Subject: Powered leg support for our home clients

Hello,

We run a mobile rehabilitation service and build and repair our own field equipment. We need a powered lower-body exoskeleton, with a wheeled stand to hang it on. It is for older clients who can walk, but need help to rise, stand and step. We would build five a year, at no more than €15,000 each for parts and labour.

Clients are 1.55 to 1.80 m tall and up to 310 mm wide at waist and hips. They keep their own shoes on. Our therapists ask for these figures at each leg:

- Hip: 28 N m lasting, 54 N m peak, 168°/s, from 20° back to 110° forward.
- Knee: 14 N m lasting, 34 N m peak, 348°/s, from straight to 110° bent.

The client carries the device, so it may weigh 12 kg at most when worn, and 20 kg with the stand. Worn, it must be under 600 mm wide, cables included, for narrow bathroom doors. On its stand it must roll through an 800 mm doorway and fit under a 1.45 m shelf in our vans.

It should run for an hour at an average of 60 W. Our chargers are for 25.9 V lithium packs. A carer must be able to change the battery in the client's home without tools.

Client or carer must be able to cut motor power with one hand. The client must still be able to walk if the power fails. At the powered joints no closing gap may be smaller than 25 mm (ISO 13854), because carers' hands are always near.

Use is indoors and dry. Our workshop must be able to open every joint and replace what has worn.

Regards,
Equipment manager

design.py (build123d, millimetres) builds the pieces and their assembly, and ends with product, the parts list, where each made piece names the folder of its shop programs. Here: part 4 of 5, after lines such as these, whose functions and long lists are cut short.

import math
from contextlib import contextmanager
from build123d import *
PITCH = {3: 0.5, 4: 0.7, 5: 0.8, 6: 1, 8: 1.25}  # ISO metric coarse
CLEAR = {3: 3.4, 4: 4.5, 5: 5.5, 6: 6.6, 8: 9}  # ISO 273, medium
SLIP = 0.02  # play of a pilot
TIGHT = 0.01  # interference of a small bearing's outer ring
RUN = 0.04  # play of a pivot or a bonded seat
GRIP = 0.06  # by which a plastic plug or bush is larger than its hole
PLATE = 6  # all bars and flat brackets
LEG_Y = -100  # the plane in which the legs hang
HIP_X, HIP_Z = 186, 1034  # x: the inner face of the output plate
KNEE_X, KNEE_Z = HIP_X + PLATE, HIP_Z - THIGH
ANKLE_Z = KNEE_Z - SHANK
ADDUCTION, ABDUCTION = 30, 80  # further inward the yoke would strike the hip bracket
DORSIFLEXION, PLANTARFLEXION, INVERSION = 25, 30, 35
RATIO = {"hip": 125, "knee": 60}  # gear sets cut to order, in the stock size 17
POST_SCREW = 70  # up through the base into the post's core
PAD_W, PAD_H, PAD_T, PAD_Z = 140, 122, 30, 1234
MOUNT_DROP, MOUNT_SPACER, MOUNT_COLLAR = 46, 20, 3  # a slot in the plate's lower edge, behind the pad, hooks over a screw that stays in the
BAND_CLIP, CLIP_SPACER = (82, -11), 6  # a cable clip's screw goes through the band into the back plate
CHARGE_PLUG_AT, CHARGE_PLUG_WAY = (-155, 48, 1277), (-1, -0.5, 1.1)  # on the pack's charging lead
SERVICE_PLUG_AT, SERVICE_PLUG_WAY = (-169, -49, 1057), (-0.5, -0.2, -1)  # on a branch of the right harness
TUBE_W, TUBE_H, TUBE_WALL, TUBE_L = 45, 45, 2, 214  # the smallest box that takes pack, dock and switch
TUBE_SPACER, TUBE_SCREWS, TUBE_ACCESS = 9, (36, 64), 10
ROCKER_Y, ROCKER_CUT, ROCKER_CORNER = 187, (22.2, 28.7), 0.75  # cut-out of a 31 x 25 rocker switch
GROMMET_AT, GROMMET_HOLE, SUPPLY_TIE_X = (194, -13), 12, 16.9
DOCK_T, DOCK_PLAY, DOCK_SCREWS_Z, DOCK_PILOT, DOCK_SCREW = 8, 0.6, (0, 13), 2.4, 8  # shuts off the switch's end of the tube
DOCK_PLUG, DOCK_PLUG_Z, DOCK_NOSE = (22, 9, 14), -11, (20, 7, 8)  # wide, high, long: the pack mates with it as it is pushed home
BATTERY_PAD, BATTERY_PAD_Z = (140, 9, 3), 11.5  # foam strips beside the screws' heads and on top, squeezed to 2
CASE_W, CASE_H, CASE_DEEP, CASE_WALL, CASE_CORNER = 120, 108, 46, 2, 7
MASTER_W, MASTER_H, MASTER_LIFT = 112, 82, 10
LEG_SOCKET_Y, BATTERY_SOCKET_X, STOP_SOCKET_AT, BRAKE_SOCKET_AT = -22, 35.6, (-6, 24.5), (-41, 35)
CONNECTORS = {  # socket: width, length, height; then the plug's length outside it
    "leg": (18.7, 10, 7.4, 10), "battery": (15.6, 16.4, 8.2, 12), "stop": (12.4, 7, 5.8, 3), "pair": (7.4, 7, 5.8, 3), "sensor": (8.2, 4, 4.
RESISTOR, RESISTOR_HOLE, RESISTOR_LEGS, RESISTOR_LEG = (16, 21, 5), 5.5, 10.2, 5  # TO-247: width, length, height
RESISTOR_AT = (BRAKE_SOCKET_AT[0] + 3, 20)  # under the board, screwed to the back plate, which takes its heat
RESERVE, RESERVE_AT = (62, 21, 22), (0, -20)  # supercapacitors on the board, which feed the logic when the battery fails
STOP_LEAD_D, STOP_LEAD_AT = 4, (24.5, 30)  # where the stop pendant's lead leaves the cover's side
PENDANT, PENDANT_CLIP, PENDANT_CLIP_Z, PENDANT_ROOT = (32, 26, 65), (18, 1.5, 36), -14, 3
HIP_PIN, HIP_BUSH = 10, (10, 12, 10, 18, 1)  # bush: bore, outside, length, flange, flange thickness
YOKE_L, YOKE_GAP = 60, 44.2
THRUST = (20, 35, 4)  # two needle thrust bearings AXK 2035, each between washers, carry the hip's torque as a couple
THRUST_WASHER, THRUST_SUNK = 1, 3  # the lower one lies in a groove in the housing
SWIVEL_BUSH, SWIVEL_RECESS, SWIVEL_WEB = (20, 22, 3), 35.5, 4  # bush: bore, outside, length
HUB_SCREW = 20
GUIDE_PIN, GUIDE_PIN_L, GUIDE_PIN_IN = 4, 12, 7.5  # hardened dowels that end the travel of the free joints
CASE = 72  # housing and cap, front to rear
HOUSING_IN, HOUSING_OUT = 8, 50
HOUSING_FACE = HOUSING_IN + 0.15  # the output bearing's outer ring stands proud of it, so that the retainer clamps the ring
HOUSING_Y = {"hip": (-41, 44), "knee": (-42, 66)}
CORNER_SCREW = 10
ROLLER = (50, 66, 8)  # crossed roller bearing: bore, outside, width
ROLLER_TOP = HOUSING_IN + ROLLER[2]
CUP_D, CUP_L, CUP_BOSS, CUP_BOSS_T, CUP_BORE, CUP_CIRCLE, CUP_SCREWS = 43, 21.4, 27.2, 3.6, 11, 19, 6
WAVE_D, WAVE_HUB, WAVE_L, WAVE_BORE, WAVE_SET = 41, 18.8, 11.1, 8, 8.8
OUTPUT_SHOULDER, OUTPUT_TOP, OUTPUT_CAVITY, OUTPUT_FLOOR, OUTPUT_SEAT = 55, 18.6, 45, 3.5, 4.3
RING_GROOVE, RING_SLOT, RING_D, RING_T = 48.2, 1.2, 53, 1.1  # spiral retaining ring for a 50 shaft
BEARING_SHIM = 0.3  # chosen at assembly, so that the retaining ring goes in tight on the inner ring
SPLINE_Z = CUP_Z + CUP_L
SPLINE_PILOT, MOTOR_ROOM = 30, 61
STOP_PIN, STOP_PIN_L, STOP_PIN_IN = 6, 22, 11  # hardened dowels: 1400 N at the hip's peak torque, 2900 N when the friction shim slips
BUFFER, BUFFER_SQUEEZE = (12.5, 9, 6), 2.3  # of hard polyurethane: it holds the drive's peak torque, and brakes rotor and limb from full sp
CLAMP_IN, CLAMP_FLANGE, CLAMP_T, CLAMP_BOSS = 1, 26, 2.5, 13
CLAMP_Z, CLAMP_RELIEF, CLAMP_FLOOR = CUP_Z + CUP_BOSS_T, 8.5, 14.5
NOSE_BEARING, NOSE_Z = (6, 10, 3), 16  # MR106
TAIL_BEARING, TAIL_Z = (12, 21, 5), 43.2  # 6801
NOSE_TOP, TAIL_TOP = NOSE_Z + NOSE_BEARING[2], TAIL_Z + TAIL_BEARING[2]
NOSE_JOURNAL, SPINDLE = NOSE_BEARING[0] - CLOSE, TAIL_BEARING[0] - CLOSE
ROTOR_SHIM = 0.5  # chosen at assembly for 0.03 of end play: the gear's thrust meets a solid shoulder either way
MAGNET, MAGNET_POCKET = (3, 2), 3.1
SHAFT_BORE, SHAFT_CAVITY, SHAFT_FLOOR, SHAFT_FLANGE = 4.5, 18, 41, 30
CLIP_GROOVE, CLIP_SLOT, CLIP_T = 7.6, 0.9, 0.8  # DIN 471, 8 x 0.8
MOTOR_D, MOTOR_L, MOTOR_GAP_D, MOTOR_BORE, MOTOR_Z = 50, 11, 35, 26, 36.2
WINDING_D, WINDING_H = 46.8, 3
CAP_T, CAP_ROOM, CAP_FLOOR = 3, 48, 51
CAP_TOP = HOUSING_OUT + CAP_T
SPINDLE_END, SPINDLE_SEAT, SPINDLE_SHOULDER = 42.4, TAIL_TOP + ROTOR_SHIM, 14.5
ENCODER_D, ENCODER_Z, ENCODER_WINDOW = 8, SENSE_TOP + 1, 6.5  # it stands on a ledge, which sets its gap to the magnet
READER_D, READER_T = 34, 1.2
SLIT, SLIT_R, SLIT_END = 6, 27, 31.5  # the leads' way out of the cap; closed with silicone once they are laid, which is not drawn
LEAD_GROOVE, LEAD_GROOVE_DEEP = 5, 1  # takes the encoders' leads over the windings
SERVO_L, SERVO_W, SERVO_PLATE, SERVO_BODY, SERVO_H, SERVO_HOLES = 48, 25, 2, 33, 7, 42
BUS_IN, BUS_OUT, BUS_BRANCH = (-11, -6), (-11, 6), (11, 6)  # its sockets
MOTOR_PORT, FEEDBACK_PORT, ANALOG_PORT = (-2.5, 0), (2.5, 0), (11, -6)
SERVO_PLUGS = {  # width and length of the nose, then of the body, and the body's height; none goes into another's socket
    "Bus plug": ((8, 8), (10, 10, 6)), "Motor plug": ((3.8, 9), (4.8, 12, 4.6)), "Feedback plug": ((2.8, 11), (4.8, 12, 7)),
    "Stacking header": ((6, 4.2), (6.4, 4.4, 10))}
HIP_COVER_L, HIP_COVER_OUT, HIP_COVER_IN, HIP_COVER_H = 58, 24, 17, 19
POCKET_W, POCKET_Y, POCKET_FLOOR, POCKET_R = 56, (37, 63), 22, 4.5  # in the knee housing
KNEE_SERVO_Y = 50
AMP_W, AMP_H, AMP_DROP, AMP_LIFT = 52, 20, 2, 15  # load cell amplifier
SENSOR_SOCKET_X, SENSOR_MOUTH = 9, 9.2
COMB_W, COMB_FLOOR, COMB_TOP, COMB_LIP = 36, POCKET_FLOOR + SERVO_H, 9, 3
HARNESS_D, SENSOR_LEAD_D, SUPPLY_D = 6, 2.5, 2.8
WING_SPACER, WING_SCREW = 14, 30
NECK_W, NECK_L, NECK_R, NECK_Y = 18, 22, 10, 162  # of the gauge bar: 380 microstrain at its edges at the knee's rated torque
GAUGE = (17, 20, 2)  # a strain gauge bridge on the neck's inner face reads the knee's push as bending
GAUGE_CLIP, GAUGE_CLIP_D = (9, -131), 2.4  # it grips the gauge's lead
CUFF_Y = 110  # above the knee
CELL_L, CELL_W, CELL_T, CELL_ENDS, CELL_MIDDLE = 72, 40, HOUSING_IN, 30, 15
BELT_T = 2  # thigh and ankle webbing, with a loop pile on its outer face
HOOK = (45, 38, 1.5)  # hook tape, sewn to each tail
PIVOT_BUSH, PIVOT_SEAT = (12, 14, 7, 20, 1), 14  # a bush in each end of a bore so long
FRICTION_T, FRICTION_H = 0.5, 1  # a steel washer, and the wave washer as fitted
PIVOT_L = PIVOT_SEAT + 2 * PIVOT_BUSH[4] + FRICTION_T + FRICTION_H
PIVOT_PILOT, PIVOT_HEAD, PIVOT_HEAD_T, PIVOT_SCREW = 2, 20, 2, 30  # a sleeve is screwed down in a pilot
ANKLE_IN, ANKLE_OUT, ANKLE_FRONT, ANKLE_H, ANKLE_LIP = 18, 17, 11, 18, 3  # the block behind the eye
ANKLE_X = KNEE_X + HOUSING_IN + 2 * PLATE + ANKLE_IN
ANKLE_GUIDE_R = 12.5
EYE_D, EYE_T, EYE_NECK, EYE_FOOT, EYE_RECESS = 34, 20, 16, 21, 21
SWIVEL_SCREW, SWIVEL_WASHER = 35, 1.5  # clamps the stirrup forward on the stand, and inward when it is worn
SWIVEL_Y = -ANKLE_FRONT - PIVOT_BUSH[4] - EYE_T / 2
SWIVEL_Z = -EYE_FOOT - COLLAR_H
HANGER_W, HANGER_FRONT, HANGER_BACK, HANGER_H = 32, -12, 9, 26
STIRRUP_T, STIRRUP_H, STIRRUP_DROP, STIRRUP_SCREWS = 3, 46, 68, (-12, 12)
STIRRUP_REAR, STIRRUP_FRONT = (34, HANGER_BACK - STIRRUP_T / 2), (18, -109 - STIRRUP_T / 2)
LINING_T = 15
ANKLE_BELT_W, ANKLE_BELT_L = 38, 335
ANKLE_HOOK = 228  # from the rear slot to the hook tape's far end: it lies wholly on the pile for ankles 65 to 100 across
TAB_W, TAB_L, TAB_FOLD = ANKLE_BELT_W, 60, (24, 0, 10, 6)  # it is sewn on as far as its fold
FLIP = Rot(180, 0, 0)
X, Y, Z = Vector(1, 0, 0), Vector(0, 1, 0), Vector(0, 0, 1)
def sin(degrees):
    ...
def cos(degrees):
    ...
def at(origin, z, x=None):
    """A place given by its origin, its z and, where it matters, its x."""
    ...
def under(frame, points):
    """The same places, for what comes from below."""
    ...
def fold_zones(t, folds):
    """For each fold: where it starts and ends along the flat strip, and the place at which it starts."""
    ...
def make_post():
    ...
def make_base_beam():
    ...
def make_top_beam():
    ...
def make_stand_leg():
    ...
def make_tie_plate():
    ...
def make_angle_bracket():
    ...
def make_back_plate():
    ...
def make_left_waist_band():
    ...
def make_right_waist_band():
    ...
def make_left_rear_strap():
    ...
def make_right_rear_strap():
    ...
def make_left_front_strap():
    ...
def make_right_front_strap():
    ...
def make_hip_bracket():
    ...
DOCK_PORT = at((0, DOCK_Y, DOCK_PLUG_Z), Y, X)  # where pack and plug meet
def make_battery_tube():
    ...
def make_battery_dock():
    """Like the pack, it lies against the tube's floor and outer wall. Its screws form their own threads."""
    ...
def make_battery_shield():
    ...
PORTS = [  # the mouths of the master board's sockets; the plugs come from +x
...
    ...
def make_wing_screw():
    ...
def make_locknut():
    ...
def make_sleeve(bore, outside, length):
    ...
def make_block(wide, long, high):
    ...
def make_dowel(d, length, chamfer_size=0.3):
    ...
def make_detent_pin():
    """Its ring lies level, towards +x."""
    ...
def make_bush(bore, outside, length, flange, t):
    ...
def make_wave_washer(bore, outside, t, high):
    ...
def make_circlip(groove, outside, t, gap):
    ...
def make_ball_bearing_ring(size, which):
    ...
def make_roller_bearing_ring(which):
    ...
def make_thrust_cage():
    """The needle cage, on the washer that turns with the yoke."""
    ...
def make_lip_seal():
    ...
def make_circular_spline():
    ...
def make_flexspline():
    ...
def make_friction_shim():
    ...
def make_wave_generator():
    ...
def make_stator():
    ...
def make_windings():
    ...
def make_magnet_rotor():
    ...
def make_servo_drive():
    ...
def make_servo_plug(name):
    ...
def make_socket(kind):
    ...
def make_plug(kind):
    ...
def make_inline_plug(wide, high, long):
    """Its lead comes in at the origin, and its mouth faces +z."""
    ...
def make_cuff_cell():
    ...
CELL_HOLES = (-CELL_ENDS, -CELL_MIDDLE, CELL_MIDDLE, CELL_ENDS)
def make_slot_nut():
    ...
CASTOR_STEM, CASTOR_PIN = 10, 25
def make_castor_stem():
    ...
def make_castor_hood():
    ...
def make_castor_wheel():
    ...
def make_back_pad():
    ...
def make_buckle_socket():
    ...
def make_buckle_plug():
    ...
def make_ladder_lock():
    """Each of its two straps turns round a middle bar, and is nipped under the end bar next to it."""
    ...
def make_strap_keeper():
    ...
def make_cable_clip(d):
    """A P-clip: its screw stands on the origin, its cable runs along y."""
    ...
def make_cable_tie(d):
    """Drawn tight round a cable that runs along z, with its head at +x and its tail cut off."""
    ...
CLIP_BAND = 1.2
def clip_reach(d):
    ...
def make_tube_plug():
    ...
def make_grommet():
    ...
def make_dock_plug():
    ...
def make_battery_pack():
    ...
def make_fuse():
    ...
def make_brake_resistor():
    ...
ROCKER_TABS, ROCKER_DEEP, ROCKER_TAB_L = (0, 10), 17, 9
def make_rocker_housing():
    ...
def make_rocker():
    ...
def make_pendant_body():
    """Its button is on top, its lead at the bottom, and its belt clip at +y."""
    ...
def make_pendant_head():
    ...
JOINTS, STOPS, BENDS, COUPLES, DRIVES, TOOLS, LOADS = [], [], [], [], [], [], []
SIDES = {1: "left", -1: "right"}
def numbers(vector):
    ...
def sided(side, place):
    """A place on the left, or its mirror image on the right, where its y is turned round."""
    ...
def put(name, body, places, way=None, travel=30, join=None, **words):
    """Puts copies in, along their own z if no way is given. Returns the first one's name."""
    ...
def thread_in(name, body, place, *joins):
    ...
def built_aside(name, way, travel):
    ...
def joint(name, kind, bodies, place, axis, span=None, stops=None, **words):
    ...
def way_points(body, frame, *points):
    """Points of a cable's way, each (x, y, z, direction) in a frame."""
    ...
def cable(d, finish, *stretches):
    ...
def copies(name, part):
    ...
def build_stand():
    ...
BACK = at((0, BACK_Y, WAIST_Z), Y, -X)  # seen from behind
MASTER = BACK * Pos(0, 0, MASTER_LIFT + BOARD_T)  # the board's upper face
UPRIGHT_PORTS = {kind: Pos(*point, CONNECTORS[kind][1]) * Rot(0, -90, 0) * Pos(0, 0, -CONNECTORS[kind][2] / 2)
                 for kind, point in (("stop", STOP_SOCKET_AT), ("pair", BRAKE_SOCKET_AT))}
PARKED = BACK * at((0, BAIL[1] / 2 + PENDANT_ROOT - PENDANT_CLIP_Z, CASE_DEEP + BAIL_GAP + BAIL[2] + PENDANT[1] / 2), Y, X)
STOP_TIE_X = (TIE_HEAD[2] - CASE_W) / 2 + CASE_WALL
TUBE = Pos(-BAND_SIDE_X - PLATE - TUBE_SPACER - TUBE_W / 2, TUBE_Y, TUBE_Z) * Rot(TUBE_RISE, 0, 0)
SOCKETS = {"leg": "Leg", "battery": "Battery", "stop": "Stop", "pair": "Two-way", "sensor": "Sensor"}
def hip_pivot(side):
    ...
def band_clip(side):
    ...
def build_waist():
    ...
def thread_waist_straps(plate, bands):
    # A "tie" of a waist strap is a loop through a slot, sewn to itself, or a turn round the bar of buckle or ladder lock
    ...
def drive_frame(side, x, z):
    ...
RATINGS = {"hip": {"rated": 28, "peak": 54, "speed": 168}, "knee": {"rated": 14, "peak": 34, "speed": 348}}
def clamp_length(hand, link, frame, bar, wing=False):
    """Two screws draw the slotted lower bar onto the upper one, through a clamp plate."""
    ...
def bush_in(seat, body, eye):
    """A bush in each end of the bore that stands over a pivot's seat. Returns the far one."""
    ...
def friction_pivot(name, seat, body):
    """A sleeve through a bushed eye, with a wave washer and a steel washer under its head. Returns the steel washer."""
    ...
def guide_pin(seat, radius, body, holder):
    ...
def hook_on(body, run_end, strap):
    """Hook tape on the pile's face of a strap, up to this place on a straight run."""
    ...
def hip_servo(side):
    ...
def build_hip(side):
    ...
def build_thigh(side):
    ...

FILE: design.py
def harness_clip():
    return drive_frame(-1, KNEE_X, KNEE_Z) * Pos(*THIGH_CLIP_HOLES[1], STEP_Z) * Rot(0, 0, 180)


def ankle_frame(side):
    return Pos(side * ANKLE_X, LEG_Y, ANKLE_Z)


def build_shank(side):
    hand, ankle = SIDES[side], ankle_frame(side)
    shank, link, hanging, stirrup = [f"{hand} {name}" for name in ("shank", "ankle eye", "hanger", "stirrup")]
    block_place = sided(side, ankle_frame(1) * at((0, 0, 0), -Y, X))
    swivel = ankle * Pos(0, SWIVEL_Y, SWIVEL_Z)
    left_ring = ankle_frame(1) * Pos(0, SWIVEL_Y, SWIVEL_Z - STIRRUP_DROP)
    hub_place = sided(side, left_ring * at((0, HANGER_BACK, 0), Y, X))
    inversion, flexion = block_place * ANKLE_SEAT, hub_place * STIRRUP_HUB_SEAT

    bar = put("Shank bar", shank, at((side * (ANKLE_X - ANKLE_IN - PLATE / 2) - PLATE / 2, LEG_Y, ANKLE_Z), X, Y))
    block = put("Ankle block", shank, block_place, X * side)
    put("Ankle screw, thread lock", shank, [block_place * seat * Pos(0, 0, PLATE) for seat in ANKLE_BAR_SEATS])
    pin = guide_pin(inversion, ANKLE_GUIDE_R, shank, block)
    with built_aside(link, -Y, 20):
        eye = put("Ankle eye", link, ankle * at((0, SWIVEL_Y + EYE_T / 2, 0), -Y, X))
        bush = bush_in(inversion, link, eye)
    joint(f"{hand} ankle inversion", "hinge", (shank, link), ankle, Y * side, (-INVERSION, INVERSION), [(pin, eye)] * 2,
          holds_by=[friction_pivot(link, inversion, shank), bush])

    with built_aside(hanging, -Z, 20):
        hanger = put("Stirrup hanger", hanging, swivel)
        bush = bush_in(flexion, hanging, hanger)
        collar = put("Swivel collar", link, swivel)
        put("Swivel washer", link, swivel * Pos(0, 0, -PLATE) * FLIP, -Y)
    put("Swivel screw", link, swivel * Pos(0, 0, -PLATE - SWIVEL_WASHER) * FLIP, travel=60)
    joint(f"{hand} stirrup swivel", "hinge", (link, hanging), swivel, Z * side, holds_by=[collar, hanger])

    with built_aside(stirrup, -Y, 20):
        hub = put("Stirrup hub", stirrup, hub_place)
        pin = guide_pin(flexion, ANKLE_GUIDE_R, stirrup, hub)
        half_ring = put("Stirrup", stirrup, sided(side, left_ring * STIRRUP_START), -Y)
        put("Stirrup screw, thread lock", stirrup, under(hub_place * Pos(0, 0, -STIRRUP_T), STIRRUP_HUB_SCREWS))
        lining = sided(side, left_ring * STIRRUP_START * Pos(STIRRUP_FOLDS[0][0], 0, -LINING_T))
        put("Stirrup lining", stirrup, lining, Z, STIRRUP_H + 5, (half_ring, "glue"))
    joint(f"{hand} ankle flexion", "hinge", (hanging, stirrup), flexion, Y * side, (-DORSIFLEXION, PLANTARFLEXION), [(pin, hanger)] * 2,
          holds_by=[friction_pivot(stirrup, flexion, stirrup), bush])
    way = ankle_belt(side)  # its "tie" is the sewn loop at the rear slot
    strap = thread_in(f"{hand.title()} ankle strap", stirrup, sided(side, left_ring * way[0]), (half_ring, "tie"))
    _, rear_slot, _ = fold_zones(BELT_T, way[1])[1]
    hook_on(stirrup, sided(side, left_ring * place_along(way, rear_slot + ANKLE_HOOK)), strap)
    put("Pull tab", stirrup, sided(side, left_ring * place_along(way, ANKLE_BELT_L - TAB_FOLD[0])) * Pos(0, 0, BELT_T), Z, 60, (strap, "sew"))
    point = (swivel * Pos(0, STIRRUP_FRONT[1] / 2, -STIRRUP_DROP)).position
    TOOLS.append({"on": half_ring, "at": numbers(point), "payload_kg": 1.5})  # its share of the wearer's foot and shoe
    LOADS.append({"on": half_ring, "newtons": 42, "way": [0, -1, 0]})  # the push of the knee drive's rated torque at the ankle
    return bar


def build_leg(side, block):
    hand = SIDES[side]
    with built_aside(f"{hand} leg", -Z, 60):
        yoke = build_hip(side)
        with built_aside(f"{hand} thigh", X * side, 30):
            thigh_bar = build_thigh(side)
        clamp_length(hand, "thigh", drive_frame(side, HIP_X, HIP_Z), thigh_bar)
        with built_aside(f"{hand} shank", X * side, 30):
            shank_bar = build_shank(side)
        clamp_length(hand, "shank", drive_frame(side, KNEE_X, KNEE_Z), shank_bar, wing=side == -1)
    pivot, body = hip_pivot(side).position, f"{hand} hip yoke"
    put("Hip pin", body, at(pivot - Y * YOKE_L / 2, -Y, X), travel=YOKE_L + 20)
    put("Hip pin washer", body, at(pivot + Y * YOKE_L / 2, Y), travel=20)
    put("Hip pin nut", body, at(pivot + Y * (YOKE_L / 2 + 1.6), Y), travel=20)  # run up to the washer only, so that the hip swings freely
    joint(f"{hand} hip abduction", "hinge", ("frame", body), hip_pivot(side), -Y * side, (-ADDUCTION, ABDUCTION), [(yoke, block)] * 2, holds_by="hand",
          after={f"{SIDES[-side]} hip abduction": 2 * ADDUCTION, f"{hand} hip": 15})  # to swing inward it must clear the other leg and the post


def build_all():
    build_stand()
    with built_aside("mount", Y, 30):
        put("Mount screw", "frame", BACK * Pos(0, -MOUNT_DROP, MOUNT_COLLAR))
        put("Mount collar", "frame", BACK * Pos(0, -MOUNT_DROP), -Y, 60)
        put("Mount spacer", "frame", BACK * Pos(0, -MOUNT_DROP, -PLATE - PAD_T), -Y, 50)
    with built_aside("waist", Z, 200):
        plate, bands, blocks = build_waist()
    for side in SIDES:
        build_leg(side, blocks[side])
    thread_waist_straps(plate, bands)
    put("Charge plug", "frame", at(CHARGE_PLUG_AT, CHARGE_PLUG_WAY), travel=5)
    put("Service plug", "frame", at(SERVICE_PLUG_AT, SERVICE_PLUG_WAY), travel=5)


def in_tree_order(joints, body="frame"):
    return [found for link in joints if link["on"] == body for found in (link, *in_tree_order(joints, link["moves"]))]


# ---------------------------------------------------------------- cables
WORLD = Location()
PHASE_D, SIGNAL_D, WIRE_PITCH = 1.4, 1.5, 1.6
LEAD_Z = HOUSING_OUT - WIRE_PITCH
SERVICE_LOOP = 25  # radius of the loop that gives the harness between hip and knee its slack
COIL_R, COIL_TURNS = 13, 6


def lay_drive_leads(body, cap, servo_end):
    """Through the cap's slit: the three phases to the motor plug, and the sensors' leads, in a row above them, to the feedback plug."""
    groove = CAP_FLOOR + LEAD_GROOVE_DEEP - SIGNAL_D / 2

    def over_windings(n):
        return (WINDING_D / 2 - 1, n * WIRE_PITCH, groove, X), (SLIT_END, n * WIRE_PITCH, LEAD_Z + WIRE_PITCH / 2, X)

    for n in (-1, 0, 1):
        cable(PHASE_D, "black rubber", way_points(body, cap, *[(x, n * WIRE_PITCH, LEAD_Z - WIRE_PITCH / 2, X) for x in (WINDING_D / 2, SLIT_R)]),
              servo_end(n, -1))
    cable(SIGNAL_D, "grey plastic", way_points(body, cap, (WINDING_D / 2, 0, LEAD_Z + WIRE_PITCH / 2, X)), servo_end(0, 1))
    cable(SIGNAL_D, "grey plastic", way_points(body, cap, (READER_D / 2 - 1, WIRE_PITCH, groove, X), *over_windings(1)), servo_end(1, 1))
    cable(SIGNAL_D, "grey plastic", way_points(body, cap, (ENCODER_D / 2, 0, CAP_TOP - 1, X), (READER_D / 2 - 1, 0, CAP_TOP - 1, X),
                                               *over_windings(-1)), servo_end(-1, 1))


def lay_leg_leads(side):
    hand = SIDES[side]
    case, thigh, shank = f"{hand} hip case", f"{hand} thigh", f"{hand} upper shank"
    hip, knee = drive_frame(side, HIP_X, HIP_Z), drive_frame(side, KNEE_X, KNEE_Z)
    hip_cap, knee_cap = hip * Rot(0, 0, 90 + 90 * side), knee * Rot(0, 0, 90)

    def into_plug(body, seat, n, row, way):
        port = MOTOR_PORT if row < 0 else FEEDBACK_PORT
        _, long, high = SERVO_PLUGS[SERVO_PORTS[port]][1]
        return way_points(body, seat, (port[0] - n * WIRE_PITCH * way, -way * long / 2, SERVO_H + high - 1.5, Y * way))

    lay_drive_leads(case, hip_cap, lambda n, row: way_points(case, hip_cap, (CASE / 2, n * WIRE_PITCH, LEAD_Z + row * WIRE_PITCH / 2, X))
                    + into_plug(case, hip_servo(side), n, row, side))
    lay_drive_leads(thigh, knee_cap, lambda n, row: way_points(thigh, knee, (-n * WIRE_PITCH, POCKET_Y[0] + row * WIRE_PITCH / 2, AMP_Z - 2 + row, (0, 1, -2)))
                    + into_plug(thigh, knee * KNEE_SERVO_SEAT, n, row, 1))

    def into_knee(x):
        top = HOUSING_Y["knee"][1] + COMB_TOP
        return way_points(thigh, knee, *[(x, y, SENSOR_WIRE_Z, -Y) for y in (top, COMB_TIE_Y, AMP_Y + SENSOR_MOUTH + CONNECTORS["sensor"][3])])

    front, loop = -side, {1: 68, -1: 44}[side]  # the way forward along the knee's x, and how far the cuff's lead bows out
    cable(SENSOR_LEAD_D, "#9fc2cf plastic", way_points(
        thigh, knee, (front * CELL_W / 2, CUFF_Y + CELL_ENDS, CELL_T / 2, (front, 0, 0)), (front * 42, 160, 10, (0, 1, 0.5)),
        (front * 25, 215, 0.6 * loop, (-front, 0, 0.8)), (front * 10, 150, loop, -Y),
        (front * SENSOR_SOCKET_X, 100, (loop + SENSOR_WIRE_Z) / 2, (0, -60, SENSOR_WIRE_Z - loop))),
        into_knee(front * SENSOR_SOCKET_X))
    across, in_clip = GAUGE_CLIP[1] - clip_reach(GAUGE_CLIP_D), HOUSING_IN - GAUGE_CLIP_D / 2 - CLIP_BAND
    cable(SENSOR_LEAD_D, "grey plastic", way_points(
        shank, knee, (front * (GAUGE[0] / 2 - SENSOR_LEAD_D), GAUGE[1] / 2 - NECK_Y, HOUSING_IN - SENSOR_LEAD_D / 2 - 0.1, Y),
        *[(-front * (GAUGE_CLIP[0] + end), across, in_clip, (-front, 0, 0)) for end in (-5, 5)], (-front * 30, across + 20, 16, (-front * 0.2, 1, 0.5))),
        way_points(thigh, knee, (-front * 50, 0, 36, Y), (-front * 44, 76, 40, (front * 0.2, 1, 0)), (-front * 24, 98, SENSOR_WIRE_Z, (front, 0, 0))),
        into_knee(-front * SENSOR_SOCKET_X))


def at_master(side, beside=0):
    return way_points("frame", MASTER, (-side * (MASTER_W / 2 + CONNECTORS["leg"][3]), LEG_SOCKET_Y + beside, CONNECTORS["leg"][2] / 2, -X * side))


def at_hip(side, port, way):
    x, y = port
    points = [(along, y, WIRE_H, X * way) for along in (x - PLUG_SIDE, HIP_TIE_X, -HIP_COVER_L / 2)]
    return way_points(f"{SIDES[side]} hip case", hip_servo(side), *points[::-way])


def at_knee(side, port, way):
    x, y = port
    points = [(x, along, POCKET_FLOOR + WIRE_H, Y * way) for along in (KNEE_SERVO_Y + y + PLUG_SIDE, COMB_TIE_Y, HOUSING_Y["knee"][1] + COMB_TOP)]
    return way_points(f"{SIDES[side]} thigh", drive_frame(side, KNEE_X, KNEE_Z), *points[::way])


def through_clip(body, clip, way):
    middle = clip * Pos(-clip_reach(HARNESS_D), 0, HARNESS_D / 2 + CLIP_BAND)
    return way_points(body, middle, (0, -5 * way, 0, Y * way), (0, 5 * way, 0, Y * way))


def service_loop(body, x, y, z, way):
    """One turn behind a harness that runs up (way 1) or down through this point. It ends one harness further out."""
    step_out = math.copysign(HARNESS_D + 1, x) / 4
    return way_points(body, WORLD, *[(x + n * step_out, y + SERVICE_LOOP * (1 - cos(90 * n)), z + way * SERVICE_LOOP * sin(90 * n),
                                      (0, sin(90 * n), way * cos(90 * n))) for n in range(5)])


def lay_harnesses():
    pale = "#b9c0c2 plastic"
    cable(HARNESS_D, pale, at_master(-1), through_clip("frame", band_clip(-1), -1),
          way_points("frame", WORLD, (-109, 72, 1180, (-0.15, -0.1, -1)), (-113, 55, 1155, (-0.3, -0.9, -0.4)), (-130, 14, 1142, (-0.6, -0.7, -0.5)),
                     (-156, -20, 1092, (-0.3, -0.2, -1))),
          way_points("right hip case", WORLD, (-171, -22, 985, (-0.1, -0.3, -1))),
          way_points("right thigh", WORLD, (-188, -142, 925, (-0.25, -0.4, -1)), (-210, -140, 840, (0, 0.3, -1))),
          through_clip("right thigh", harness_clip(), 1), at_knee(-1, BUS_BRANCH, -1))
    cable(3, pale, at_master(-1, -6), way_points("frame", WORLD, (-92, 71, 1178, (-0.4, -0.1, -1)), (-101, 54, 1156, (-0.3, -0.9, -0.5)),
                                                   (-124, 12, 1140, (-0.6, -0.7, -0.5)), (-153, -28, 1093, (-0.4, -0.6, -0.9))),
          way_points("frame", at(SERVICE_PLUG_AT, SERVICE_PLUG_WAY), (0, 0, 0, Z)))
    cable(HARNESS_D, pale, at_knee(-1, BUS_IN, 1),
          way_points("right thigh", WORLD, (-233, -92, 718, (-0.4, -0.2, 1)), (-267, -130, 825, Z)),
          service_loop("right thigh", -240, -144, 905, 1), at_hip(-1, BUS_OUT, 1))
    cable(HARNESS_D, pale, at_master(1), through_clip("frame", band_clip(1), 1),
          way_points("frame", WORLD, (125, 70, 1202, (1, -0.15, 0)), (180, 30, 1190, (0.6, -1, -0.5)), (198, -15, 1120, (0, -0.3, -1))),
          way_points("left hip case", WORLD, (203, -60, 990, (0, -0.6, -1)), (205, -112, 958, -Y)), at_hip(1, BUS_OUT, 1))
    cable(HARNESS_D, pale, at_hip(1, BUS_IN, -1), service_loop("left thigh", 220, -140, 900, -1),
          way_points("left thigh", WORLD, (228, -116, 790, -Z)), at_knee(1, BUS_IN, -1))


def from_plug(frame, kind, beside, way):
    """Where a wire leaves a plug (way 1) or enters it."""
    _, _, high, long = CONNECTORS[kind]
    return way_points("frame", frame, (long, beside, high / 2, X * way))


def from_dock(x):
    return way_points("frame", TUBE * DOCK_PORT, (x, 0, DOCK_PLUG[2], Z))


def lay_supply():
    tabs, (grommet_y, grommet_z) = TUBE_H / 2 - ROCKER_DEEP - ROCKER_TAB_L, GROMMET_AT
    master, rear_tab, bight = MASTER * PORTS[-1][1], ROCKER_Y + ROCKER_TABS[1], 9

    def to_master(n):
        return (way_points("frame", TUBE, *[(x, grommet_y - n * SUPPLY_D / 2, grommet_z, X) for x in (SUPPLY_TIE_X, TUBE_W / 2)])
                + way_points("frame", WORLD, (-170, 68 - 2 * n, 1212, (0.4, 0, 1)), (-144, 68 - 2 * n, 1261, (0.7, 0, 0.8)),
                             (-112, 69 - 2 * n, 1281, (1, 0.1, 0.3)), (-50, 72 - 2 * n, 1293 - 2 * n, X))
                + from_plug(master, "battery", -3.6 * n, -1))

    cable(SUPPLY_D, "red plastic", from_dock(-7), way_points(
        "frame", TUBE, (-7, rear_tab + 3, tabs + 5 - 2 * bight, Y), (-7, rear_tab + 3 + bight, tabs + 5 - bight, Z), (-7, rear_tab + 0.4, tabs + 5, -Y)))
    cable(SUPPLY_D, "red plastic", way_points("frame", TUBE, (5, ROCKER_Y, tabs, -Z)), to_master(1))
    cable(SUPPLY_D, "black plastic", from_dock(-1), to_master(-1))
    for n, finish in ((1, "red plastic"), (-1, "black plastic")):  # the charging lead, and the brake resistor's
        cable(1.5, finish, from_dock(6 + 1.25 * n),
              way_points("frame", TUBE, *[(x, grommet_y, grommet_z + 1.8 * n, X) for x in (SUPPLY_TIE_X, TUBE_W / 2)]),
              way_points("frame", WORLD, (-173, 64 + n, 1212, (0.4, 0, 1)), (-147, 61 + n, 1258, Z)),
              way_points("frame", at(CHARGE_PLUG_AT, CHARGE_PLUG_WAY), (1.25 * n, 0, 0, Z)))
        x = RESISTOR_AT[0] + n * RESISTOR_LEGS / 2
        cable(1.5, finish, way_points("frame", BACK, (x, RESISTOR_AT[1] + RESISTOR[1] - RESISTOR_HOLE + RESISTOR_LEG, RESISTOR[2] / 2 + 0.4, Y),
                                      (x, CASE_H / 2 - 5, 2 * MASTER_LIFT, Z)),
              from_plug(MASTER * UPRIGHT_PORTS["pair"], "pair", 1.25 * n, -1))


def lay_pendant_lead():
    """Coiled, so that it reaches round the waist to the wearer's front."""
    below = -PENDANT[2] - COIL_R - STOP_LEAD_D
    coil = [(-n * (STOP_LEAD_D + 1) / 4, -COIL_R * (1 - cos(90 * n)), below - COIL_R * sin(90 * n), (0, -sin(90 * n), -cos(90 * n)))
            for n in range(4 * COIL_TURNS + 3)]
    cable(STOP_LEAD_D, "black rubber", way_points("frame", PARKED, (0, 0, -PENDANT[2], -Z), *coil),
          way_points("frame", BACK, (-CASE_W / 2 - 18, STOP_LEAD_AT[0] - 10, STOP_LEAD_AT[1] + 18, (0, 1, -1)),
                     *[(x, *STOP_LEAD_AT, X) for x in (-CASE_W / 2, STOP_TIE_X)], (STOP_SOCKET_AT[0] - 14, STOP_LEAD_AT[0], CASE_DEEP - 10, X)),
          from_plug(MASTER * UPRIGHT_PORTS["stop"], "stop", 0, -1))


def lay_cables():
    for side in SIDES:
        lay_leg_leads(side)
    lay_harnesses()
    lay_supply()
    lay_pendant_lead()


def made(material, finish, *names, **words):
    return {name: {"folder": name.lower().replace(" ", "_"), "material": material, "finish": finish, **words} for name in names}


def bought(title, material, finish, grams, **words):
    return {"bought": title, "material": material, "finish": finish, "grams": grams, **words}


def thread(d, start, end, male=False, pitch=None):
    return {"male": male, "d": d, "pitch": pitch or PITCH[d], "from": numbers(start), "to": numbers(end)}


def gear_set(kind):
    title = f"strain wave reducer, cup component set 17 with Oldham hub, {RATIO[kind]} to 1, {RATINGS[kind]['rated']} N m"
    set_screws = [thread(3, Vector(way) * WAVE_BORE / 2 + Z * WAVE_SET, Vector(way) * WAVE_HUB / 2 + Z * WAVE_SET) for way in SET_SCREW_WAYS]
    return {f"{kind.title()} circular spline": bought(title, "cast iron", "grey steel", 62),
            f"{kind.title()} flexspline": bought(title, "alloy steel", "bright steel", 30),
            f"{kind.title()} wave generator": bought(title, "bearing steel", "bright steel", 55, threads=set_screws)}


def connector(kind, title, finish, grams):
    return {f"{SOCKETS[kind]} socket": bought(f"board socket, {title}", "pa66", finish, grams),
            f"{SOCKETS[kind]} plug": bought(f"keyed cable plug, {title}", "pa66", finish, grams)}


def hardened_dowel(d, length, grams):
    return bought(f"hardened dowel pin {d} m6 x {length}, steel, ISO 8734", "hardened steel, 60 HRC", "ground steel", grams)


def bush(size):
    bore, outside, length, flange, _ = size
    return {"bought": f"flanged plain bush {bore} x {outside} x {length}, flange {flange}, plastic", "material": "filled pa6 with solid lubricant",
            "finish": "dark grey plastic"}


SCREWS = {
    "Profile screw": "ISO7380 M8x16", "Post screw": f"ISO4762 M8x{POST_SCREW}", "Beam screw": "ISO7380 M8x50", "Mount screw": "ISO7380 M8x50",
    "Band screw, thread lock": "ISO7380 M5x12", "Block screw, thread lock": "ISO7380 M6x16",
    "Hub screw, thread lock": f"ISO10642 M4x{HUB_SCREW}", "Corner screw, thread lock": f"ISO10642 M3x{CORNER_SCREW}",
    "Cup screw, thread lock": "ISO4762 M3x10", "Spline screw, thread lock": "ISO4762 M3x12", "Bar screw, thread lock": "ISO10642 M5x12",
    "Cell screw, thread lock": "ISO7380 M5x12", "Cuff screw, thread lock": "ISO7380 M5x10", "Clamp screw": "ISO7380 M6x16",
    "Guard screw, thread lock": "ISO10642 M3x10", "Ankle screw, thread lock": "ISO7380 M5x12", "Stirrup screw, thread lock": "ISO7380 M5x10",
    "Pivot screw, thread lock": f"ISO4762 M6x{PIVOT_SCREW}", "Swivel screw": f"ISO4762 M6x{SWIVEL_SCREW}", "Resistor screw": "ISO7380 M3x10",
    "Master screw": "ISO4762 M3x16", "Cover screw": "ISO4762 M3x10", "Hip cover screw": "ISO4762 M3x20", "Amplifier screw": "ISO4762 M3x25",
    "Hood screw": "ISO7380 M3x8", "Clip screw": "ISO7380 M4x8", "Band clip screw": "ISO7380 M4x20"}
CASTOR = "twin-wheel castor 50 with brake, M8 x 10, 40 kg"
MOTOR = "frameless torque motor 50 x 11, bore 26, 21 V 100 W, 0.33 N m at 5.7 A, Hall sensors"  # wound to order, between the stock 8 and 14
ROLLER_BEARING = "crossed roller bearing 50 x 66 x 8, one-piece rings, 7.2 kN"
RING_ENCODER = "inductive ring encoder 34 mm, 1024 counts, 5 V"
STOP_BUTTON = "hand pendant with belt clip and coiled lead: latching emergency stop button, 2 NC, 3 A at 24 V"
THRUST_BEARING = "needle thrust bearing AXK 2035 with two washers AS 2035, 20 x 35 x 4, 14 kN"
ROCKER = "snap-in rocker switch, 2 poles bridged, 20 A a pole at 28 V DC"
BUCKLE = "side-release buckle for 38 mm webbing"

PIECES = {
    **made("aluminium 6063-T6", "aluminium", "Post", "Base beam", "Top beam", "Stand leg", "Angle bracket", "Battery tube"),
    **made("aluminium 6061-T6", "aluminium", "Tie plate", "Hip bracket", "Ankle eye", "Stirrup hanger"),
    **made("aluminium 6061-T6", "black anodised aluminium", "Swivel collar"),
    **made("aluminium 7075-T6", "aluminium", "Hip block", "Hip yoke", "Hip housing", "Knee housing", "Hip output plate", "Knee output plate",
           "Bearing retainer", "Motor cap", "Upper bar", "Gauge bar", "Thigh bar", "Shank bar", "Ankle block", "Stirrup hub"),
    **made("aluminium 7075-T6", "aluminium", "Back plate", "Left waist band", "Right waist band"),
    **made("aluminium 5052-H32", "aluminium", "Left thigh cuff", "Right thigh cuff", "Stirrup", "Knee hood"),
    **made("stainless steel 303", "stainless steel", "Hip pin", "Flexspline clamp", "Rotor shaft", "Sense pin", "Pivot sleeve"),
    **made("stainless steel 420", "stainless steel", "Swivel hub"),
    **made("stainless steel 304", "stainless steel", "Length clamp"),
    **made("PA12", "#c4c6c4 plastic", "Stop guard"),
    **made("PET", "white plastic", "Battery shield"),
    **made("PA12", "black plastic", "Controller cover", "Left hip cover", "Right hip cover", "Cable comb", "Battery dock"),
    **made("FR4", "green plastic", "Master board", "Amplifier board"),
    **made("fabric", "black fabric", "Left rear strap", "Right rear strap", "Left front strap", "Right front strap",
           "Left thigh strap", "Right thigh strap", "Left ankle strap", "Right ankle strap"),
    **made("fabric", "#b5182f fabric", "Pull tab"),
    **made("foam", "#7a7048 foam", "Stirrup lining"),
    **{name: {"bought": size} for name, size in SCREWS.items()},
    **gear_set("hip"), **gear_set("knee"),
    **connector("leg", "Micro-Fit 3.0, 10 ways, 7 A a pin", "black plastic", 2.4),
    **connector("battery", "XT60, 2 ways, 30 A lasting, 60 A peak", "yellow plastic", 3.6),
    **connector("stop", "JST XH, 4 ways, 3 A", "white plastic", 0.5),
    **connector("pair", "JST XH, 2 ways, 3 A", "white plastic", 0.3),
    **connector("sensor", "JST GH, 4 ways, 1 A", "white plastic", 0.15),
    "Charge plug": bought("keyed cable plug, JST RCY, 2 ways, 3 A", "pa66", "#5a2420 plastic", 0.3),
    "Service plug": bought("keyed cable plug, Micro-Fit 3.0, 3 ways, for the CAN bus", "pa66", "black plastic", 1.2),
    "Slot nut": bought("T-slot nut for profile, slot 8, M8, drop-in with ball, steel", "mild steel", "zinc steel", 12.6,
                       threads=[thread(8, (0, 0, 1.2), (0, 0, -6.4))]),
    "Castor stem": bought(CASTOR, "zinc steel", "zinc steel", 16, threads=[thread(8, (0, 0, 0), (0, 0, CASTOR_STEM), True)]),
    "Castor hood": bought(CASTOR, "pa6", "black plastic", 27.6),
    "Castor wheel": bought(CASTOR, "pa6", "black plastic", 17.3),
    "Back pad": bought("egg-crate foam sheet 30 mm, self-adhesive, cut 140 x 122 and notched", "foam", "#33332f foam", 12),
    "Buckle socket": bought(BUCKLE, "pom", "black plastic", 6.4),
    "Buckle plug": bought(BUCKLE, "pom", "black plastic", 5.6),
    "Ladder lock": bought("double ladder lock 38 mm, adjusts at both ends, acetal, black", "pom", "black plastic", 4.8),
    "Strap keeper": bought("strap keeper 50 mm, acetal, black", "pom", "black plastic", 5),
    "Battery pack": bought("lithium-ion pack 7S1P of 18650 cells, 25.9 V 2.8 Ah, 35 A lasting, 45 A peak, with protection board, thermistor, "
                           "fuse holders, blade socket and pull loop, 38 x 152 x 39", "cells in shrink sleeve", "blue plastic", 400),
    "Dock plug": bought("keyed blade plug for a battery bay, blind-mate, panel flange, 2 ways of 45 A and 2 of 5 A", "pa66", "black plastic", 7),
    "Dock screw": bought(f"thread-forming screw for plastics 3 x {DOCK_SCREW}, pan head, steel", "case-hardened steel", "zinc steel", 0.6,
                         threads=[thread(3, (0, 0, -DOCK_SCREW), (0, 0, 0), True, -1.3)]),
    "Main fuse": bought("mini blade fuse 30 A, 32 V", "pa66", "green plastic", 0.6),
    "Charge fuse": bought("mini blade fuse 3 A, 32 V", "pa66", "#7a4fa0 plastic", 0.6),
    "Brake resistor": bought("power resistor 12 ohm, 100 W, TO-247 with insulated tab", "ceramic in epoxy", "black plastic", 4),
    "Logic reserve": bought("supercapacitor bank 0.42 F 32.4 V, 12 cells of 5 F 2.7 V in series, with balancing, 62 x 21 x 22",
                            "cells in shrink sleeve", "blue plastic", 32),
    "Battery pad": bought("self-adhesive foam tape 9 x 3, EPDM, cut 140", "foam", "black foam", 0.5),

    "Battery screw, thread lock": bought("extra low head socket screw M5 x 16, head 9 x 1.5, steel 10.9", "alloy steel 10.9", "blackened steel", 2.9,
                                         threads=[thread(5, (0, 0, -16), (0, 0, 0), True)]),
    "Battery spacer": bought("round spacer M5 x 9, bore 5.3, outside 10, aluminium", "aluminium", "aluminium", 1.4),
    "Mount spacer": bought("round spacer M8 x 30, bore 8.4, outside 20, aluminium", "aluminium", "aluminium", 21),
    "Mount collar": bought("round spacer M8 x 3, bore 8.4, outside 20, aluminium", "aluminium", "aluminium", 2.1),
    "Clip spacer": bought("round spacer M4 x 6, bore 4.3, outside 10, aluminium", "aluminium", "aluminium", 1),
    "Wing screw spacer": bought("round spacer M6 x 14, bore 6.4, outside 10, steel", "mild steel", "zinc steel", 5.1),
    "Tube plug": bought("tube end plug for tube 45 x 45 x 2", "polyethylene", "black plastic", 6.4),
    "Grommet": bought("rubber grommet for a 12 mm hole, 12 x 8, 2 mm panel", "rubber", "black rubber", 0.55, flexible=True),
    "Main switch housing": bought(ROCKER, "pa66", "black plastic", 9.4),
    "Main switch rocker": bought(ROCKER, "pa66", "black plastic", 3.1),
    "Master spacer": bought("round spacer M3 x 10, bore 3.2, outside 6, nylon", "pa6", "natural white nylon", 0.23),
    "Amplifier spacer": bought("round spacer M3 x 15, bore 3.2, outside 6, nylon", "pa6", "natural white nylon", 0.35),
    "Stop pendant body": bought(STOP_BUTTON, "pa6", "yellow plastic", 45),
    "Stop button head": bought(STOP_BUTTON, "pa6", "red plastic", 6),
    "Hip bush": bush(HIP_BUSH), "Ankle bush": bush(PIVOT_BUSH),
    "Swivel bush": bought("plain bush 20 x 22 x 3, plastic", "filled pa6 with solid lubricant", "dark grey plastic", 0.3),
    "Thrust bearing cage": bought(THRUST_BEARING, "bearing steel", "ground steel", 10),
    "Thrust bearing washer": bought(THRUST_BEARING, "bearing steel", "ground steel", 5),
    "Stop buffer": bought("polyurethane strip 9 x 6, 70 Shore D, cut 12.5", "rubber, polyurethane", "#c9a23a rubber", 0.8),
    "Swivel washer": bought("conical spring washer DIN 6796 M6, 6.4 x 14 x 1.5", "spring steel", "blackened spring steel", 1.4),  # drawn as tightened, flat
    "Detent pin": bought("ball detent pin 5 x 20 with shoulder and pull ring, hardened stainless steel, 8 kN in shear", "hardened stainless steel", "stainless steel", 5.7),
    "Hip pin washer": {"bought": "ISO7089 M8"},
    "Hip pin nut": {"bought": "ISO7040 M8"},
    "Guide pin": hardened_dowel(GUIDE_PIN, GUIDE_PIN_L, 1.18), "Stop pin": hardened_dowel(STOP_PIN, STOP_PIN_L, 4.9),
    "Sense magnet": {"bought": "MAGNET 3x2"},  # magnetised across its diameter
    "Friction shim": bought("diamond-coated friction shim 27 x 11 x 0.2 for a size 17 flexspline, friction 0.5", "spring steel", "grey steel", 0.7),
    "Set screw, thread lock": {"bought": "ISO4026 M3x5"},
    "Output bearing inner ring": bought(ROLLER_BEARING, "bearing steel", "ground steel", 44),
    "Output bearing outer ring": bought(ROLLER_BEARING, "bearing steel", "ground steel", 40),
    "Nose bearing inner ring": bought("ball bearing MR106 ZZ, 6 x 10 x 3", "bearing steel", "ground steel", 0.3),
    "Nose bearing outer ring": bought("ball bearing MR106 ZZ, 6 x 10 x 3", "bearing steel", "ground steel", 0.5),
    "Tail bearing inner ring": {"bought": "BEARING 6801"},
    "Tail bearing outer ring": {"bought": "BEARING 6801"},
    "Lip seal": bought("lip seal 55 x 60 x 2.1, NBR", "rubber NBR", "black rubber", 0.7),
    "Retaining ring": bought("spiral retaining ring for a 50 shaft, groove 48.2 x 1.2", "spring steel", "blackened spring steel", 3.2, flexible=True),
    "Circlip": bought("shaft circlip DIN 471 8 x 0.8, groove 7.6 x 0.9", "spring steel", "blackened spring steel", 0.24, flexible=True),
    "Bearing shim": bought("shim ring 50 x 55 x 0.3, from a set of 0.1 to 0.5, steel", "spring steel", "bright steel", 0.95),
    "Rotor shim": bought("shim ring 12 x 14.5 x 0.5, from a set of 0.2 to 0.8, steel", "spring steel", "bright steel", 0.2),
    "Motor stator": bought(MOTOR, "laminated silicon steel", "steel", 76),
    "Motor windings": bought(MOTOR, "copper, potted", "copper", 24),
    "Motor rotor": bought(MOTOR, "steel ring with neodymium magnets", "nickel", 30),
    "Encoder target": bought(RING_ENCODER, "glass-epoxy board", "copper", 0.4),
    "Encoder reader": bought(RING_ENCODER, "glass-epoxy board", "green plastic", 2.5),
    "Absolute encoder": bought("magnetic absolute encoder 8 mm, 12 bit, 5 V, side lead", "aluminium case", "black plastic", 1.2),
    "Servo drive": bought("CAN servo drive 12 to 50 V, 6 A lasting, 15 A peak, 48 x 25", "board on an aluminium plate", "black plastic", 14),
    "Bus plug": bought("keyed cable plug for the servo drive's supply and CAN, 2 ways of 25 A and 4 of 2 A, side entry", "pa66", "white plastic", 1.2),
    "Motor plug": bought("keyed cable plug for the servo drive's phases, 3 ways of 15 A, side entry", "pa66", "black plastic", 0.7),
    "Feedback plug": bought("keyed cable plug for the servo drive's sensors, 2 x 8 ways of 1 A, side entry", "pa66", "grey plastic", 0.5),
    "Stacking header": bought("stacking header 2 x 3, 2 mm pitch, 10 high", "pa66", "black plastic", 0.9),
    "Cuff load cell": bought("flat beam load cell 500 N across its width, 72 x 40 x 8, 350 ohm bridge", "aluminium", "aluminium", 52,
                             threads=[thread(5, (0, y, 0), (0, y, CELL_T)) for y in CELL_HOLES]),
    "Shank gauge": bought("strain gauge full bridge for bending, 350 ohm, in a sealed patch 20 x 17", "foil gauges in epoxy", "grey plastic", 0.8),
    "Hook tape": bought("hook tape 38 mm, sew-on, cut 45, 10 N/cm2 in shear", "fabric", "black fabric", 0.6),
    "Friction washer": bought("shim ring DIN 988 12 x 18 x 0.5, steel", "spring steel", "bright steel", 0.55),
    "Friction spring": bought("wave spring washer 12.5 x 18 x 0.3, 100 N, free height 1.5", "spring steel", "bright steel", 0.3, flexible=True),
    "Wing screw": bought("wing screw M6 x 30, DIN 316, zinc steel", "malleable iron and steel 4.6", "zinc steel", 16.6,
                         threads=[thread(6, (0, 0, -WING_SCREW), (0, 0, 0), True)]),
    "Harness clip": bought("nylon P-clip 6 mm, 10 wide, M4, natural", "pa6", "natural white nylon", 0.6, flexible=True),
    **{name: bought("cable tie 2.5 x 100, nylon, 80 N", "pa66", "natural white nylon", 0.3, flexible=True)
       for name in ("Harness tie", "Lead tie", "Pendant tie")},
    "Lead clip": bought("nylon P-clip 2.4 mm (3/32 in), 10 wide, M4, natural", "pa6", "natural white nylon", 0.5, flexible=True),
}


def close_seats(face, features, steps=()):
    """Datum A is a point on the face that seats, B the first feature. A feature is (diameter, z, band) about the piece's z;
    a step is a point on a face whose distance from A counts."""
    return {"general": "ISO 2768-mK", "datums": [face, [features[0][0] / 2, 0, features[0][1]]],
            "features": [{"at": [0, 0, z], "d": d, "size": band, "position": 0.025, "ra": 0.8} for d, z, band in features]
            + [{"at": point, "place": 0.05} for point in steps]}


HOUSING_SEATS = close_seats([ROLLER[1] / 2 - 1, 0, ROLLER_TOP],
                            [(ROLLER[1], ROLLER_TOP - 2, "H7"), (SPLINE_SEAT, SPLINE_Z + 2, "H6"), (MOTOR_ROOM, SPLINE_PILOT + 5, "H6")],
                            [[0, -CASE / 2 + 1, HOUSING_FACE], [0, -CASE / 2 + 1, HOUSING_OUT]])
OUTPUT_SEATS = close_seats([ROLLER[0] / 2 + 1, 0, HOUSING_IN], [(ROLLER[0], ROLLER_TOP - 2, [-0.02, 0.01]), (CUP_BORE, OUTPUT_SEAT / 2, "H6")],
                           [[0, CUP_BOSS / 2 - 1, OUTPUT_SEAT]])
TOLERANCES = {
    "Hip housing": HOUSING_SEATS, "Knee housing": HOUSING_SEATS, "Hip output plate": OUTPUT_SEATS, "Knee output plate": OUTPUT_SEATS,
    "Motor cap": close_seats([0, CASE / 2 - 2, HOUSING_OUT],
                             [(CAP_SPIGOT, HOUSING_OUT - 5, [-0.02, 0.01]), (CAP_BORE, MOTOR_Z + 2, "H7"), (SPINDLE, TAIL_Z + 2, [-0.015, 0.005])],
                             [[0, SPINDLE_SHOULDER / 2 - 0.5, SPINDLE_SEAT]]),
    "Rotor shaft": close_seats([SHAFT_CAVITY / 2 + 0.5, 0, TAIL_Z],
                               [(TAIL_BEARING[1] - TIGHT, TAIL_Z + 2, "JS6"), (WAVE_SEAT, SPLINE_Z + 2, "js6"), (NOSE_JOURNAL, NOSE_Z + 2, "js6")],
                               [[NOSE_JOURNAL / 2 + 0.3, 0, NOSE_TOP]]),
    "Flexspline clamp": close_seats([0, CLAMP_FLANGE / 2 - 1, CLAMP_Z], [(CLAMP_PILOT, CLAMP_Z - 2, "js6"), (NOSE_BEARING[1] - TIGHT, NOSE_Z + 1, "JS6")],
                                    [[CLAMP_RELIEF / 2 + 0.3, 0, NOSE_Z]]),
    "Pivot sleeve": close_seats([PIVOT_HEAD / 2 - 1, 0, PIVOT_L], [(PIVOT_BUSH[0] - SLIP, PIVOT_L / 2, "js7")], [[CLEAR[6] / 2 + 1, 0, -PIVOT_PILOT]]),
}


def gait(right_hip, right_knee, left_hip, left_knee, seconds, **both_legs):
    return {"move": {"right hip": right_hip, "right knee": right_knee, "left hip": left_hip, "left knee": left_knee,
                     **{f"{hand} {name.replace('_', ' ')}": value for hand in SIDES.values() for name, value in both_legs.items()}},
            "seconds": seconds}


if __name__ == "__main__":
    build_all()
    lay_cables()
    assembly = Compound(children=[
        *copies("Post", make_post()),  # Post
        *copies("Base beam", make_base_beam()),  # Base beam
        *copies("Top beam", make_top_beam()),  # Top beam
        *copies("Stand leg", make_stand_leg()),  # Stand leg
        *copies("Tie plate", make_tie_plate()),  # Tie plate
        *copies("Angle bracket", make_angle_bracket()),  # Angle bracket
        *copies("Slot nut", make_slot_nut()),  # Slot nut
        *copies("Castor stem", make_castor_stem()),  # Castor stem
        *copies("Castor hood", make_castor_hood()),  # Castor hood
        *copies("Castor wheel", make_castor_wheel()),  # Castor wheel
        *copies("Back plate", make_back_plate()),  # Back plate
        *copies("Back pad", make_back_pad()),  # Back pad
        *copies("Mount spacer", make_sleeve(8.4, MOUNT_SPACER, PAD_T)),  # Mount spacer
        *copies("Left waist band", make_left_waist_band()),  # Left waist band
        *copies("Right waist band", make_right_waist_band()),  # Right waist band
        *copies("Left rear strap", make_left_rear_strap()),  # Left rear strap
        *copies("Right rear strap", make_right_rear_strap()),  # Right rear strap
        *copies("Left front strap", make_left_front_strap()),  # Left front strap
        *copies("Right front strap", make_right_front_strap()),  # Right front strap
        *copies("Buckle socket", make_buckle_socket()),  # Buckle socket
        *copies("Buckle plug", make_buckle_plug()),  # Buckle plug
        *copies("Ladder lock", make_ladder_lock()),  # Ladder lock
        *copies("Battery tube", make_battery_tube()),  # Battery tube
        *copies("Battery pack", make_battery_pack()),  # Battery pack
        *copies("Battery dock", make_battery_dock()),  # Battery dock
        *copies("Dock plug", make_dock_plug()),  # Dock plug
        *copies("Dock screw", make_screw(f"ISO7380 M3x{DOCK_SCREW}")),  # Dock screw
        *copies("Battery shield", make_battery_shield()),  # Battery shield
        *copies("Battery pad", make_block(*BATTERY_PAD)),  # Battery pad
        *copies("Main fuse", make_fuse()),  # Main fuse
        *copies("Charge fuse", make_fuse()),  # Charge fuse
        *copies("Battery screw, thread lock", make_low_head_screw()),  # Battery screw, thread lock
        *copies("Battery spacer", make_sleeve(5.3, 10, TUBE_SPACER)),  # Battery spacer
        *copies("Tube plug", make_tube_plug()),  # Tube plug
        *copies("Grommet", make_grommet()),  # Grommet
        *copies("Main switch housing", make_rocker_housing()),  # Main switch housing
        *copies("Main switch rocker", make_rocker()),  # Main switch rocker
        *copies("Controller cover", make_controller_cover()),  # Controller cover
        *copies("Master board", make_master_board()),  # Master board
        *copies("Master spacer", make_sleeve(3.2, 6, MASTER_LIFT)),  # Master spacer
        *copies("Leg socket", make_socket("leg")),  # Leg socket
        *copies("Leg plug", make_plug("leg")),  # Leg plug
        *copies("Battery socket", make_socket("battery")),  # Battery socket
        *copies("Battery plug", make_plug("battery")),  # Battery plug
        *copies("Charge plug", make_inline_plug(5.5, 3, 12)),  # Charge plug
        *copies("Service plug", make_inline_plug(12, 8, 13)),  # Service plug
        *copies("Stop socket", make_socket("stop")),  # Stop socket
        *copies("Stop plug", make_plug("stop")),  # Stop plug
        *copies("Two-way socket", make_socket("pair")),  # Two-way socket
        *copies("Two-way plug", make_plug("pair")),  # Two-way plug
        *copies("Brake resistor", make_brake_resistor()),  # Brake resistor
        *copies("Logic reserve", make_block(*RESERVE)),  # Logic reserve
        *copies("Stop pendant body", make_pendant_body()),  # Stop pendant body
        *copies("Stop button head", make_pendant_head()),  # Stop button head
        *copies("Pendant tie", make_cable_tie(STOP_LEAD_D)),  # Pendant tie
        *copies("Clip spacer", make_sleeve(4.3, 10, CLIP_SPACER)),  # Clip spacer
        *copies("Mount collar", make_sleeve(8.4, MOUNT_SPACER, MOUNT_COLLAR)),  # Mount collar
        *copies("Hip bracket", make_hip_bracket()),  # Hip bracket
        *copies("Hip block", make_hip_block()),  # Hip block
        *copies("Hip bush", make_bush(*HIP_BUSH)),  # Hip bush
        *copies("Hip yoke", make_hip_yoke()),  # Hip yoke
        *copies("Hip pin", make_hip_pin()),  # Hip pin
        *copies("Hip pin washer", make_sleeve(8.4, 16, 1.6)),  # Hip pin washer
        *copies("Hip pin nut", make_locknut()),  # Hip pin nut
        *copies("Swivel hub", make_swivel_hub()),  # Swivel hub
        *copies("Swivel bush", make_sleeve(SWIVEL_BUSH[0] + RUN, SWIVEL_BUSH[1] + GRIP, SWIVEL_BUSH[2])),  # Swivel bush
        *copies("Thrust bearing cage", make_thrust_cage()),  # Thrust bearing cage
        *copies("Thrust bearing washer", make_sleeve(THRUST[0], THRUST[1], THRUST_WASHER)),  # Thrust bearing washer
        *copies("Guide pin", make_dowel(GUIDE_PIN, GUIDE_PIN_L)),  # Guide pin
        *copies("Detent pin", make_detent_pin()),  # Detent pin
        *copies("Hip housing", make_hip_housing()),  # Hip housing
        *copies("Knee housing", make_knee_housing()),  # Knee housing
        *copies("Hip output plate", make_hip_output_plate()),  # Hip output plate
        *copies("Knee output plate", make_knee_output_plate()),  # Knee output plate
        *copies("Stop buffer", make_block(*BUFFER)),  # Stop buffer
        *copies("Stop guard", make_stop_guard()),  # Stop guard
        *copies("Bearing shim", make_sleeve(ROLLER[0] + 0.1, OUTPUT_SHOULDER, BEARING_SHIM)),  # Bearing shim
        *copies("Bearing retainer", make_bearing_retainer()),  # Bearing retainer
        *copies("Lip seal", make_lip_seal()),  # Lip seal
        *copies("Output bearing inner ring", make_roller_bearing_ring("inner")),  # Output bearing inner ring
        *copies("Output bearing outer ring", make_roller_bearing_ring("outer")),  # Output bearing outer ring
        *copies("Retaining ring", make_circlip(RING_GROOVE, RING_D, RING_T, 2)),  # Retaining ring
        *copies("Stop pin", make_dowel(STOP_PIN, STOP_PIN_L)),  # Stop pin
        *copies("Hip circular spline", make_circular_spline()),  # Hip circular spline
        *copies("Hip flexspline", make_flexspline()),  # Hip flexspline
        *copies("Hip wave generator", make_wave_generator()),  # Hip wave generator
        *copies("Knee circular spline", make_circular_spline()),  # Knee circular spline
        *copies("Knee flexspline", make_flexspline()),  # Knee flexspline
        *copies("Knee wave generator", make_wave_generator()),  # Knee wave generator
        *copies("Friction shim", make_friction_shim()),  # Friction shim
        *copies("Flexspline clamp", make_flexspline_clamp()),  # Flexspline clamp
        *copies("Sense pin", make_sense_pin()),  # Sense pin
        *copies("Sense magnet", make_dowel(*MAGNET, 0.15)),  # Sense magnet
        *copies("Nose bearing inner ring", make_ball_bearing_ring(NOSE_BEARING, "inner")),  # Nose bearing inner ring
        *copies("Nose bearing outer ring", make_ball_bearing_ring(NOSE_BEARING, "outer")),  # Nose bearing outer ring
        *copies("Tail bearing inner ring", make_ball_bearing_ring(TAIL_BEARING, "inner")),  # Tail bearing inner ring
        *copies("Tail bearing outer ring", make_ball_bearing_ring(TAIL_BEARING, "outer")),  # Tail bearing outer ring
        *copies("Rotor shaft", make_rotor_shaft()),  # Rotor shaft
        *copies("Circlip", make_circlip(CLIP_GROOVE, 10.6, CLIP_T, 1.8)),  # Circlip
        *copies("Set screw, thread lock", make_set_screw()),  # Set screw, thread lock
        *copies("Rotor shim", make_sleeve(TAIL_BEARING[0] + 0.1, SPINDLE_SHOULDER, ROTOR_SHIM)),  # Rotor shim
        *copies("Motor stator", make_stator()),  # Motor stator
        *copies("Motor windings", make_windings()),  # Motor windings
        *copies("Motor rotor", make_magnet_rotor()),  # Motor rotor
        *copies("Motor cap", make_motor_cap()),  # Motor cap
        *copies("Encoder target", make_sleeve(22, SHAFT_FLANGE, 0.6)),  # Encoder target
        *copies("Encoder reader", make_sleeve(15, READER_D, READER_T)),  # Encoder reader
        *copies("Absolute encoder", make_dowel(ENCODER_D - RUN, CAP_TOP - ENCODER_Z)),  # Absolute encoder
        *copies("Servo drive", make_servo_drive()),  # Servo drive
        *copies("Bus plug", make_servo_plug("Bus plug")),  # Bus plug
        *copies("Motor plug", make_servo_plug("Motor plug")),  # Motor plug
        *copies("Feedback plug", make_servo_plug("Feedback plug")),  # Feedback plug
        *copies("Left hip cover", make_left_hip_cover()),  # Left hip cover
        *copies("Right hip cover", make_right_hip_cover()),  # Right hip cover
        *copies("Amplifier board", make_amplifier_board()),  # Amplifier board
        *copies("Amplifier spacer", make_sleeve(3.2, 6, AMP_LIFT)),  # Amplifier spacer
        *copies("Stacking header", make_servo_plug("Stacking header")),  # Stacking header
        *copies("Sensor socket", make_socket("sensor")),  # Sensor socket
        *copies("Sensor plug", make_plug("sensor")),  # Sensor plug
        *copies("Cable comb", make_cable_comb()),  # Cable comb
        *copies("Knee hood", make_knee_hood()),  # Knee hood
        *copies("Upper bar", make_upper_bar()),  # Upper bar
        *copies("Gauge bar", make_gauge_bar()),  # Gauge bar
        *copies("Thigh bar", make_thigh_bar()),  # Thigh bar
        *copies("Shank bar", make_shank_bar()),  # Shank bar
        *copies("Length clamp", make_length_clamp()),  # Length clamp
        *copies("Wing screw", make_wing_screw()),  # Wing screw
        *copies("Wing screw spacer", make_sleeve(6.4, 10, WING_SPACER)),  # Wing screw spacer
        *copies("Harness clip", make_cable_clip(HARNESS_D)),  # Harness clip
        *copies("Harness tie", make_cable_tie(HARNESS_D)),  # Harness tie
        *copies("Lead tie", make_cable_tie(SENSOR_LEAD_D)),  # Lead tie
        *copies("Lead clip", make_cable_clip(GAUGE_CLIP_D)),  # Lead clip
        *copies("Cuff load cell", make_cuff_cell()),  # Cuff load cell
        *copies("Left thigh cuff", make_left_thigh_cuff()),  # Left thigh cuff
        *copies("Right thigh cuff", make_right_thigh_cuff()),  # Right thigh cuff
        *copies("Left thigh strap", make_left_thigh_strap()),  # Left thigh strap
        *copies("Right thigh strap", make_right_thigh_strap()),  # Right thigh strap
        *copies("Strap keeper", make_strap_keeper()),  # Strap keeper
        *copies("Hook tape", make_block(*HOOK)),  # Hook tape
        *copies("Shank gauge", make_block(*GAUGE)),  # Shank gauge
        *copies("Ankle block", make_ankle_block()),  # Ankle block
        *copies("Ankle eye", make_ankle_eye()),  # Ankle eye
        *copies("Ankle bush", make_bush(*PIVOT_BUSH)),  # Ankle bush
        *copies("Pivot sleeve", make_pivot_sleeve()),  # Pivot sleeve
        *copies("Friction washer", make_sleeve(12.1, 18, FRICTION_T)),  # Friction washer
        *copies("Friction spring", make_wave_washer(12.5, 18, 0.3, FRICTION_H)),  # Friction spring
        *copies("Swivel collar", make_swivel_collar()),  # Swivel collar
        *copies("Swivel washer", make_sleeve(6.4, 14, SWIVEL_WASHER)),  # Swivel washer
        *copies("Stirrup hub", make_stirrup_hub()),  # Stirrup hub
        *copies("Stirrup hanger", make_stirrup_hanger()),  # Stirrup hanger
        *copies("Stirrup", make_stirrup()),  # Stirrup
        *copies("Stirrup lining", make_stirrup_lining()),  # Stirrup lining
        *copies("Left ankle strap", make_left_ankle_strap()),  # Left ankle strap
        *copies("Right ankle strap", make_right_ankle_strap()),  # Right ankle strap
        *copies("Pull tab", make_pull_tab()),  # Pull tab
        *copies("Profile screw", make_screw(SCREWS["Profile screw"])),  # Profile screw
        *copies("Post screw", make_screw(SCREWS["Post screw"])),  # Post screw
        *copies("Beam screw", make_screw(SCREWS["Beam screw"])),  # Beam screw
        *copies("Mount screw", make_screw(SCREWS["Mount screw"])),  # Mount screw
        *copies("Band screw, thread lock", make_screw(SCREWS["Band screw, thread lock"])),  # Band screw, thread lock
        *copies("Block screw, thread lock", make_screw(SCREWS["Block screw, thread lock"])),  # Block screw, thread lock
        *copies("Hub screw, thread lock", make_screw(SCREWS["Hub screw, thread lock"])),  # Hub screw, thread lock
        *copies("Corner screw, thread lock", make_screw(SCREWS["Corner screw, thread lock"])),  # Corner screw, thread lock
        *copies("Cup screw, thread lock", make_screw(SCREWS["Cup screw, thread lock"])),  # Cup screw, thread lock
        *copies("Spline screw, thread lock", make_screw(SCREWS["Spline screw, thread lock"])),  # Spline screw, thread lock
        *copies("Bar screw, thread lock", make_screw(SCREWS["Bar screw, thread lock"])),  # Bar screw, thread lock
        *copies("Cell screw, thread lock", make_screw(SCREWS["Cell screw, thread lock"])),  # Cell screw, thread lock
        *copies("Cuff screw, thread lock", make_screw(SCREWS["Cuff screw, thread lock"])),  # Cuff screw, thread lock
        *copies("Clamp screw", make_screw(SCREWS["Clamp screw"])),  # Clamp screw
        *copies("Guard screw, thread lock", make_screw(SCREWS["Guard screw, thread lock"])),  # Guard screw, thread lock
        *copies("Ankle screw, thread lock", make_screw(SCREWS["Ankle screw, thread lock"])),  # Ankle screw, thread lock
        *copies("Stirrup screw, thread lock", make_screw(SCREWS["Stirrup screw, thread lock"])),  # Stirrup screw, thread lock
        *copies("Pivot screw, thread lock", make_screw(SCREWS["Pivot screw, thread lock"])),  # Pivot screw, thread lock
        *copies("Swivel screw", make_screw(SCREWS["Swivel screw"])),  # Swivel screw
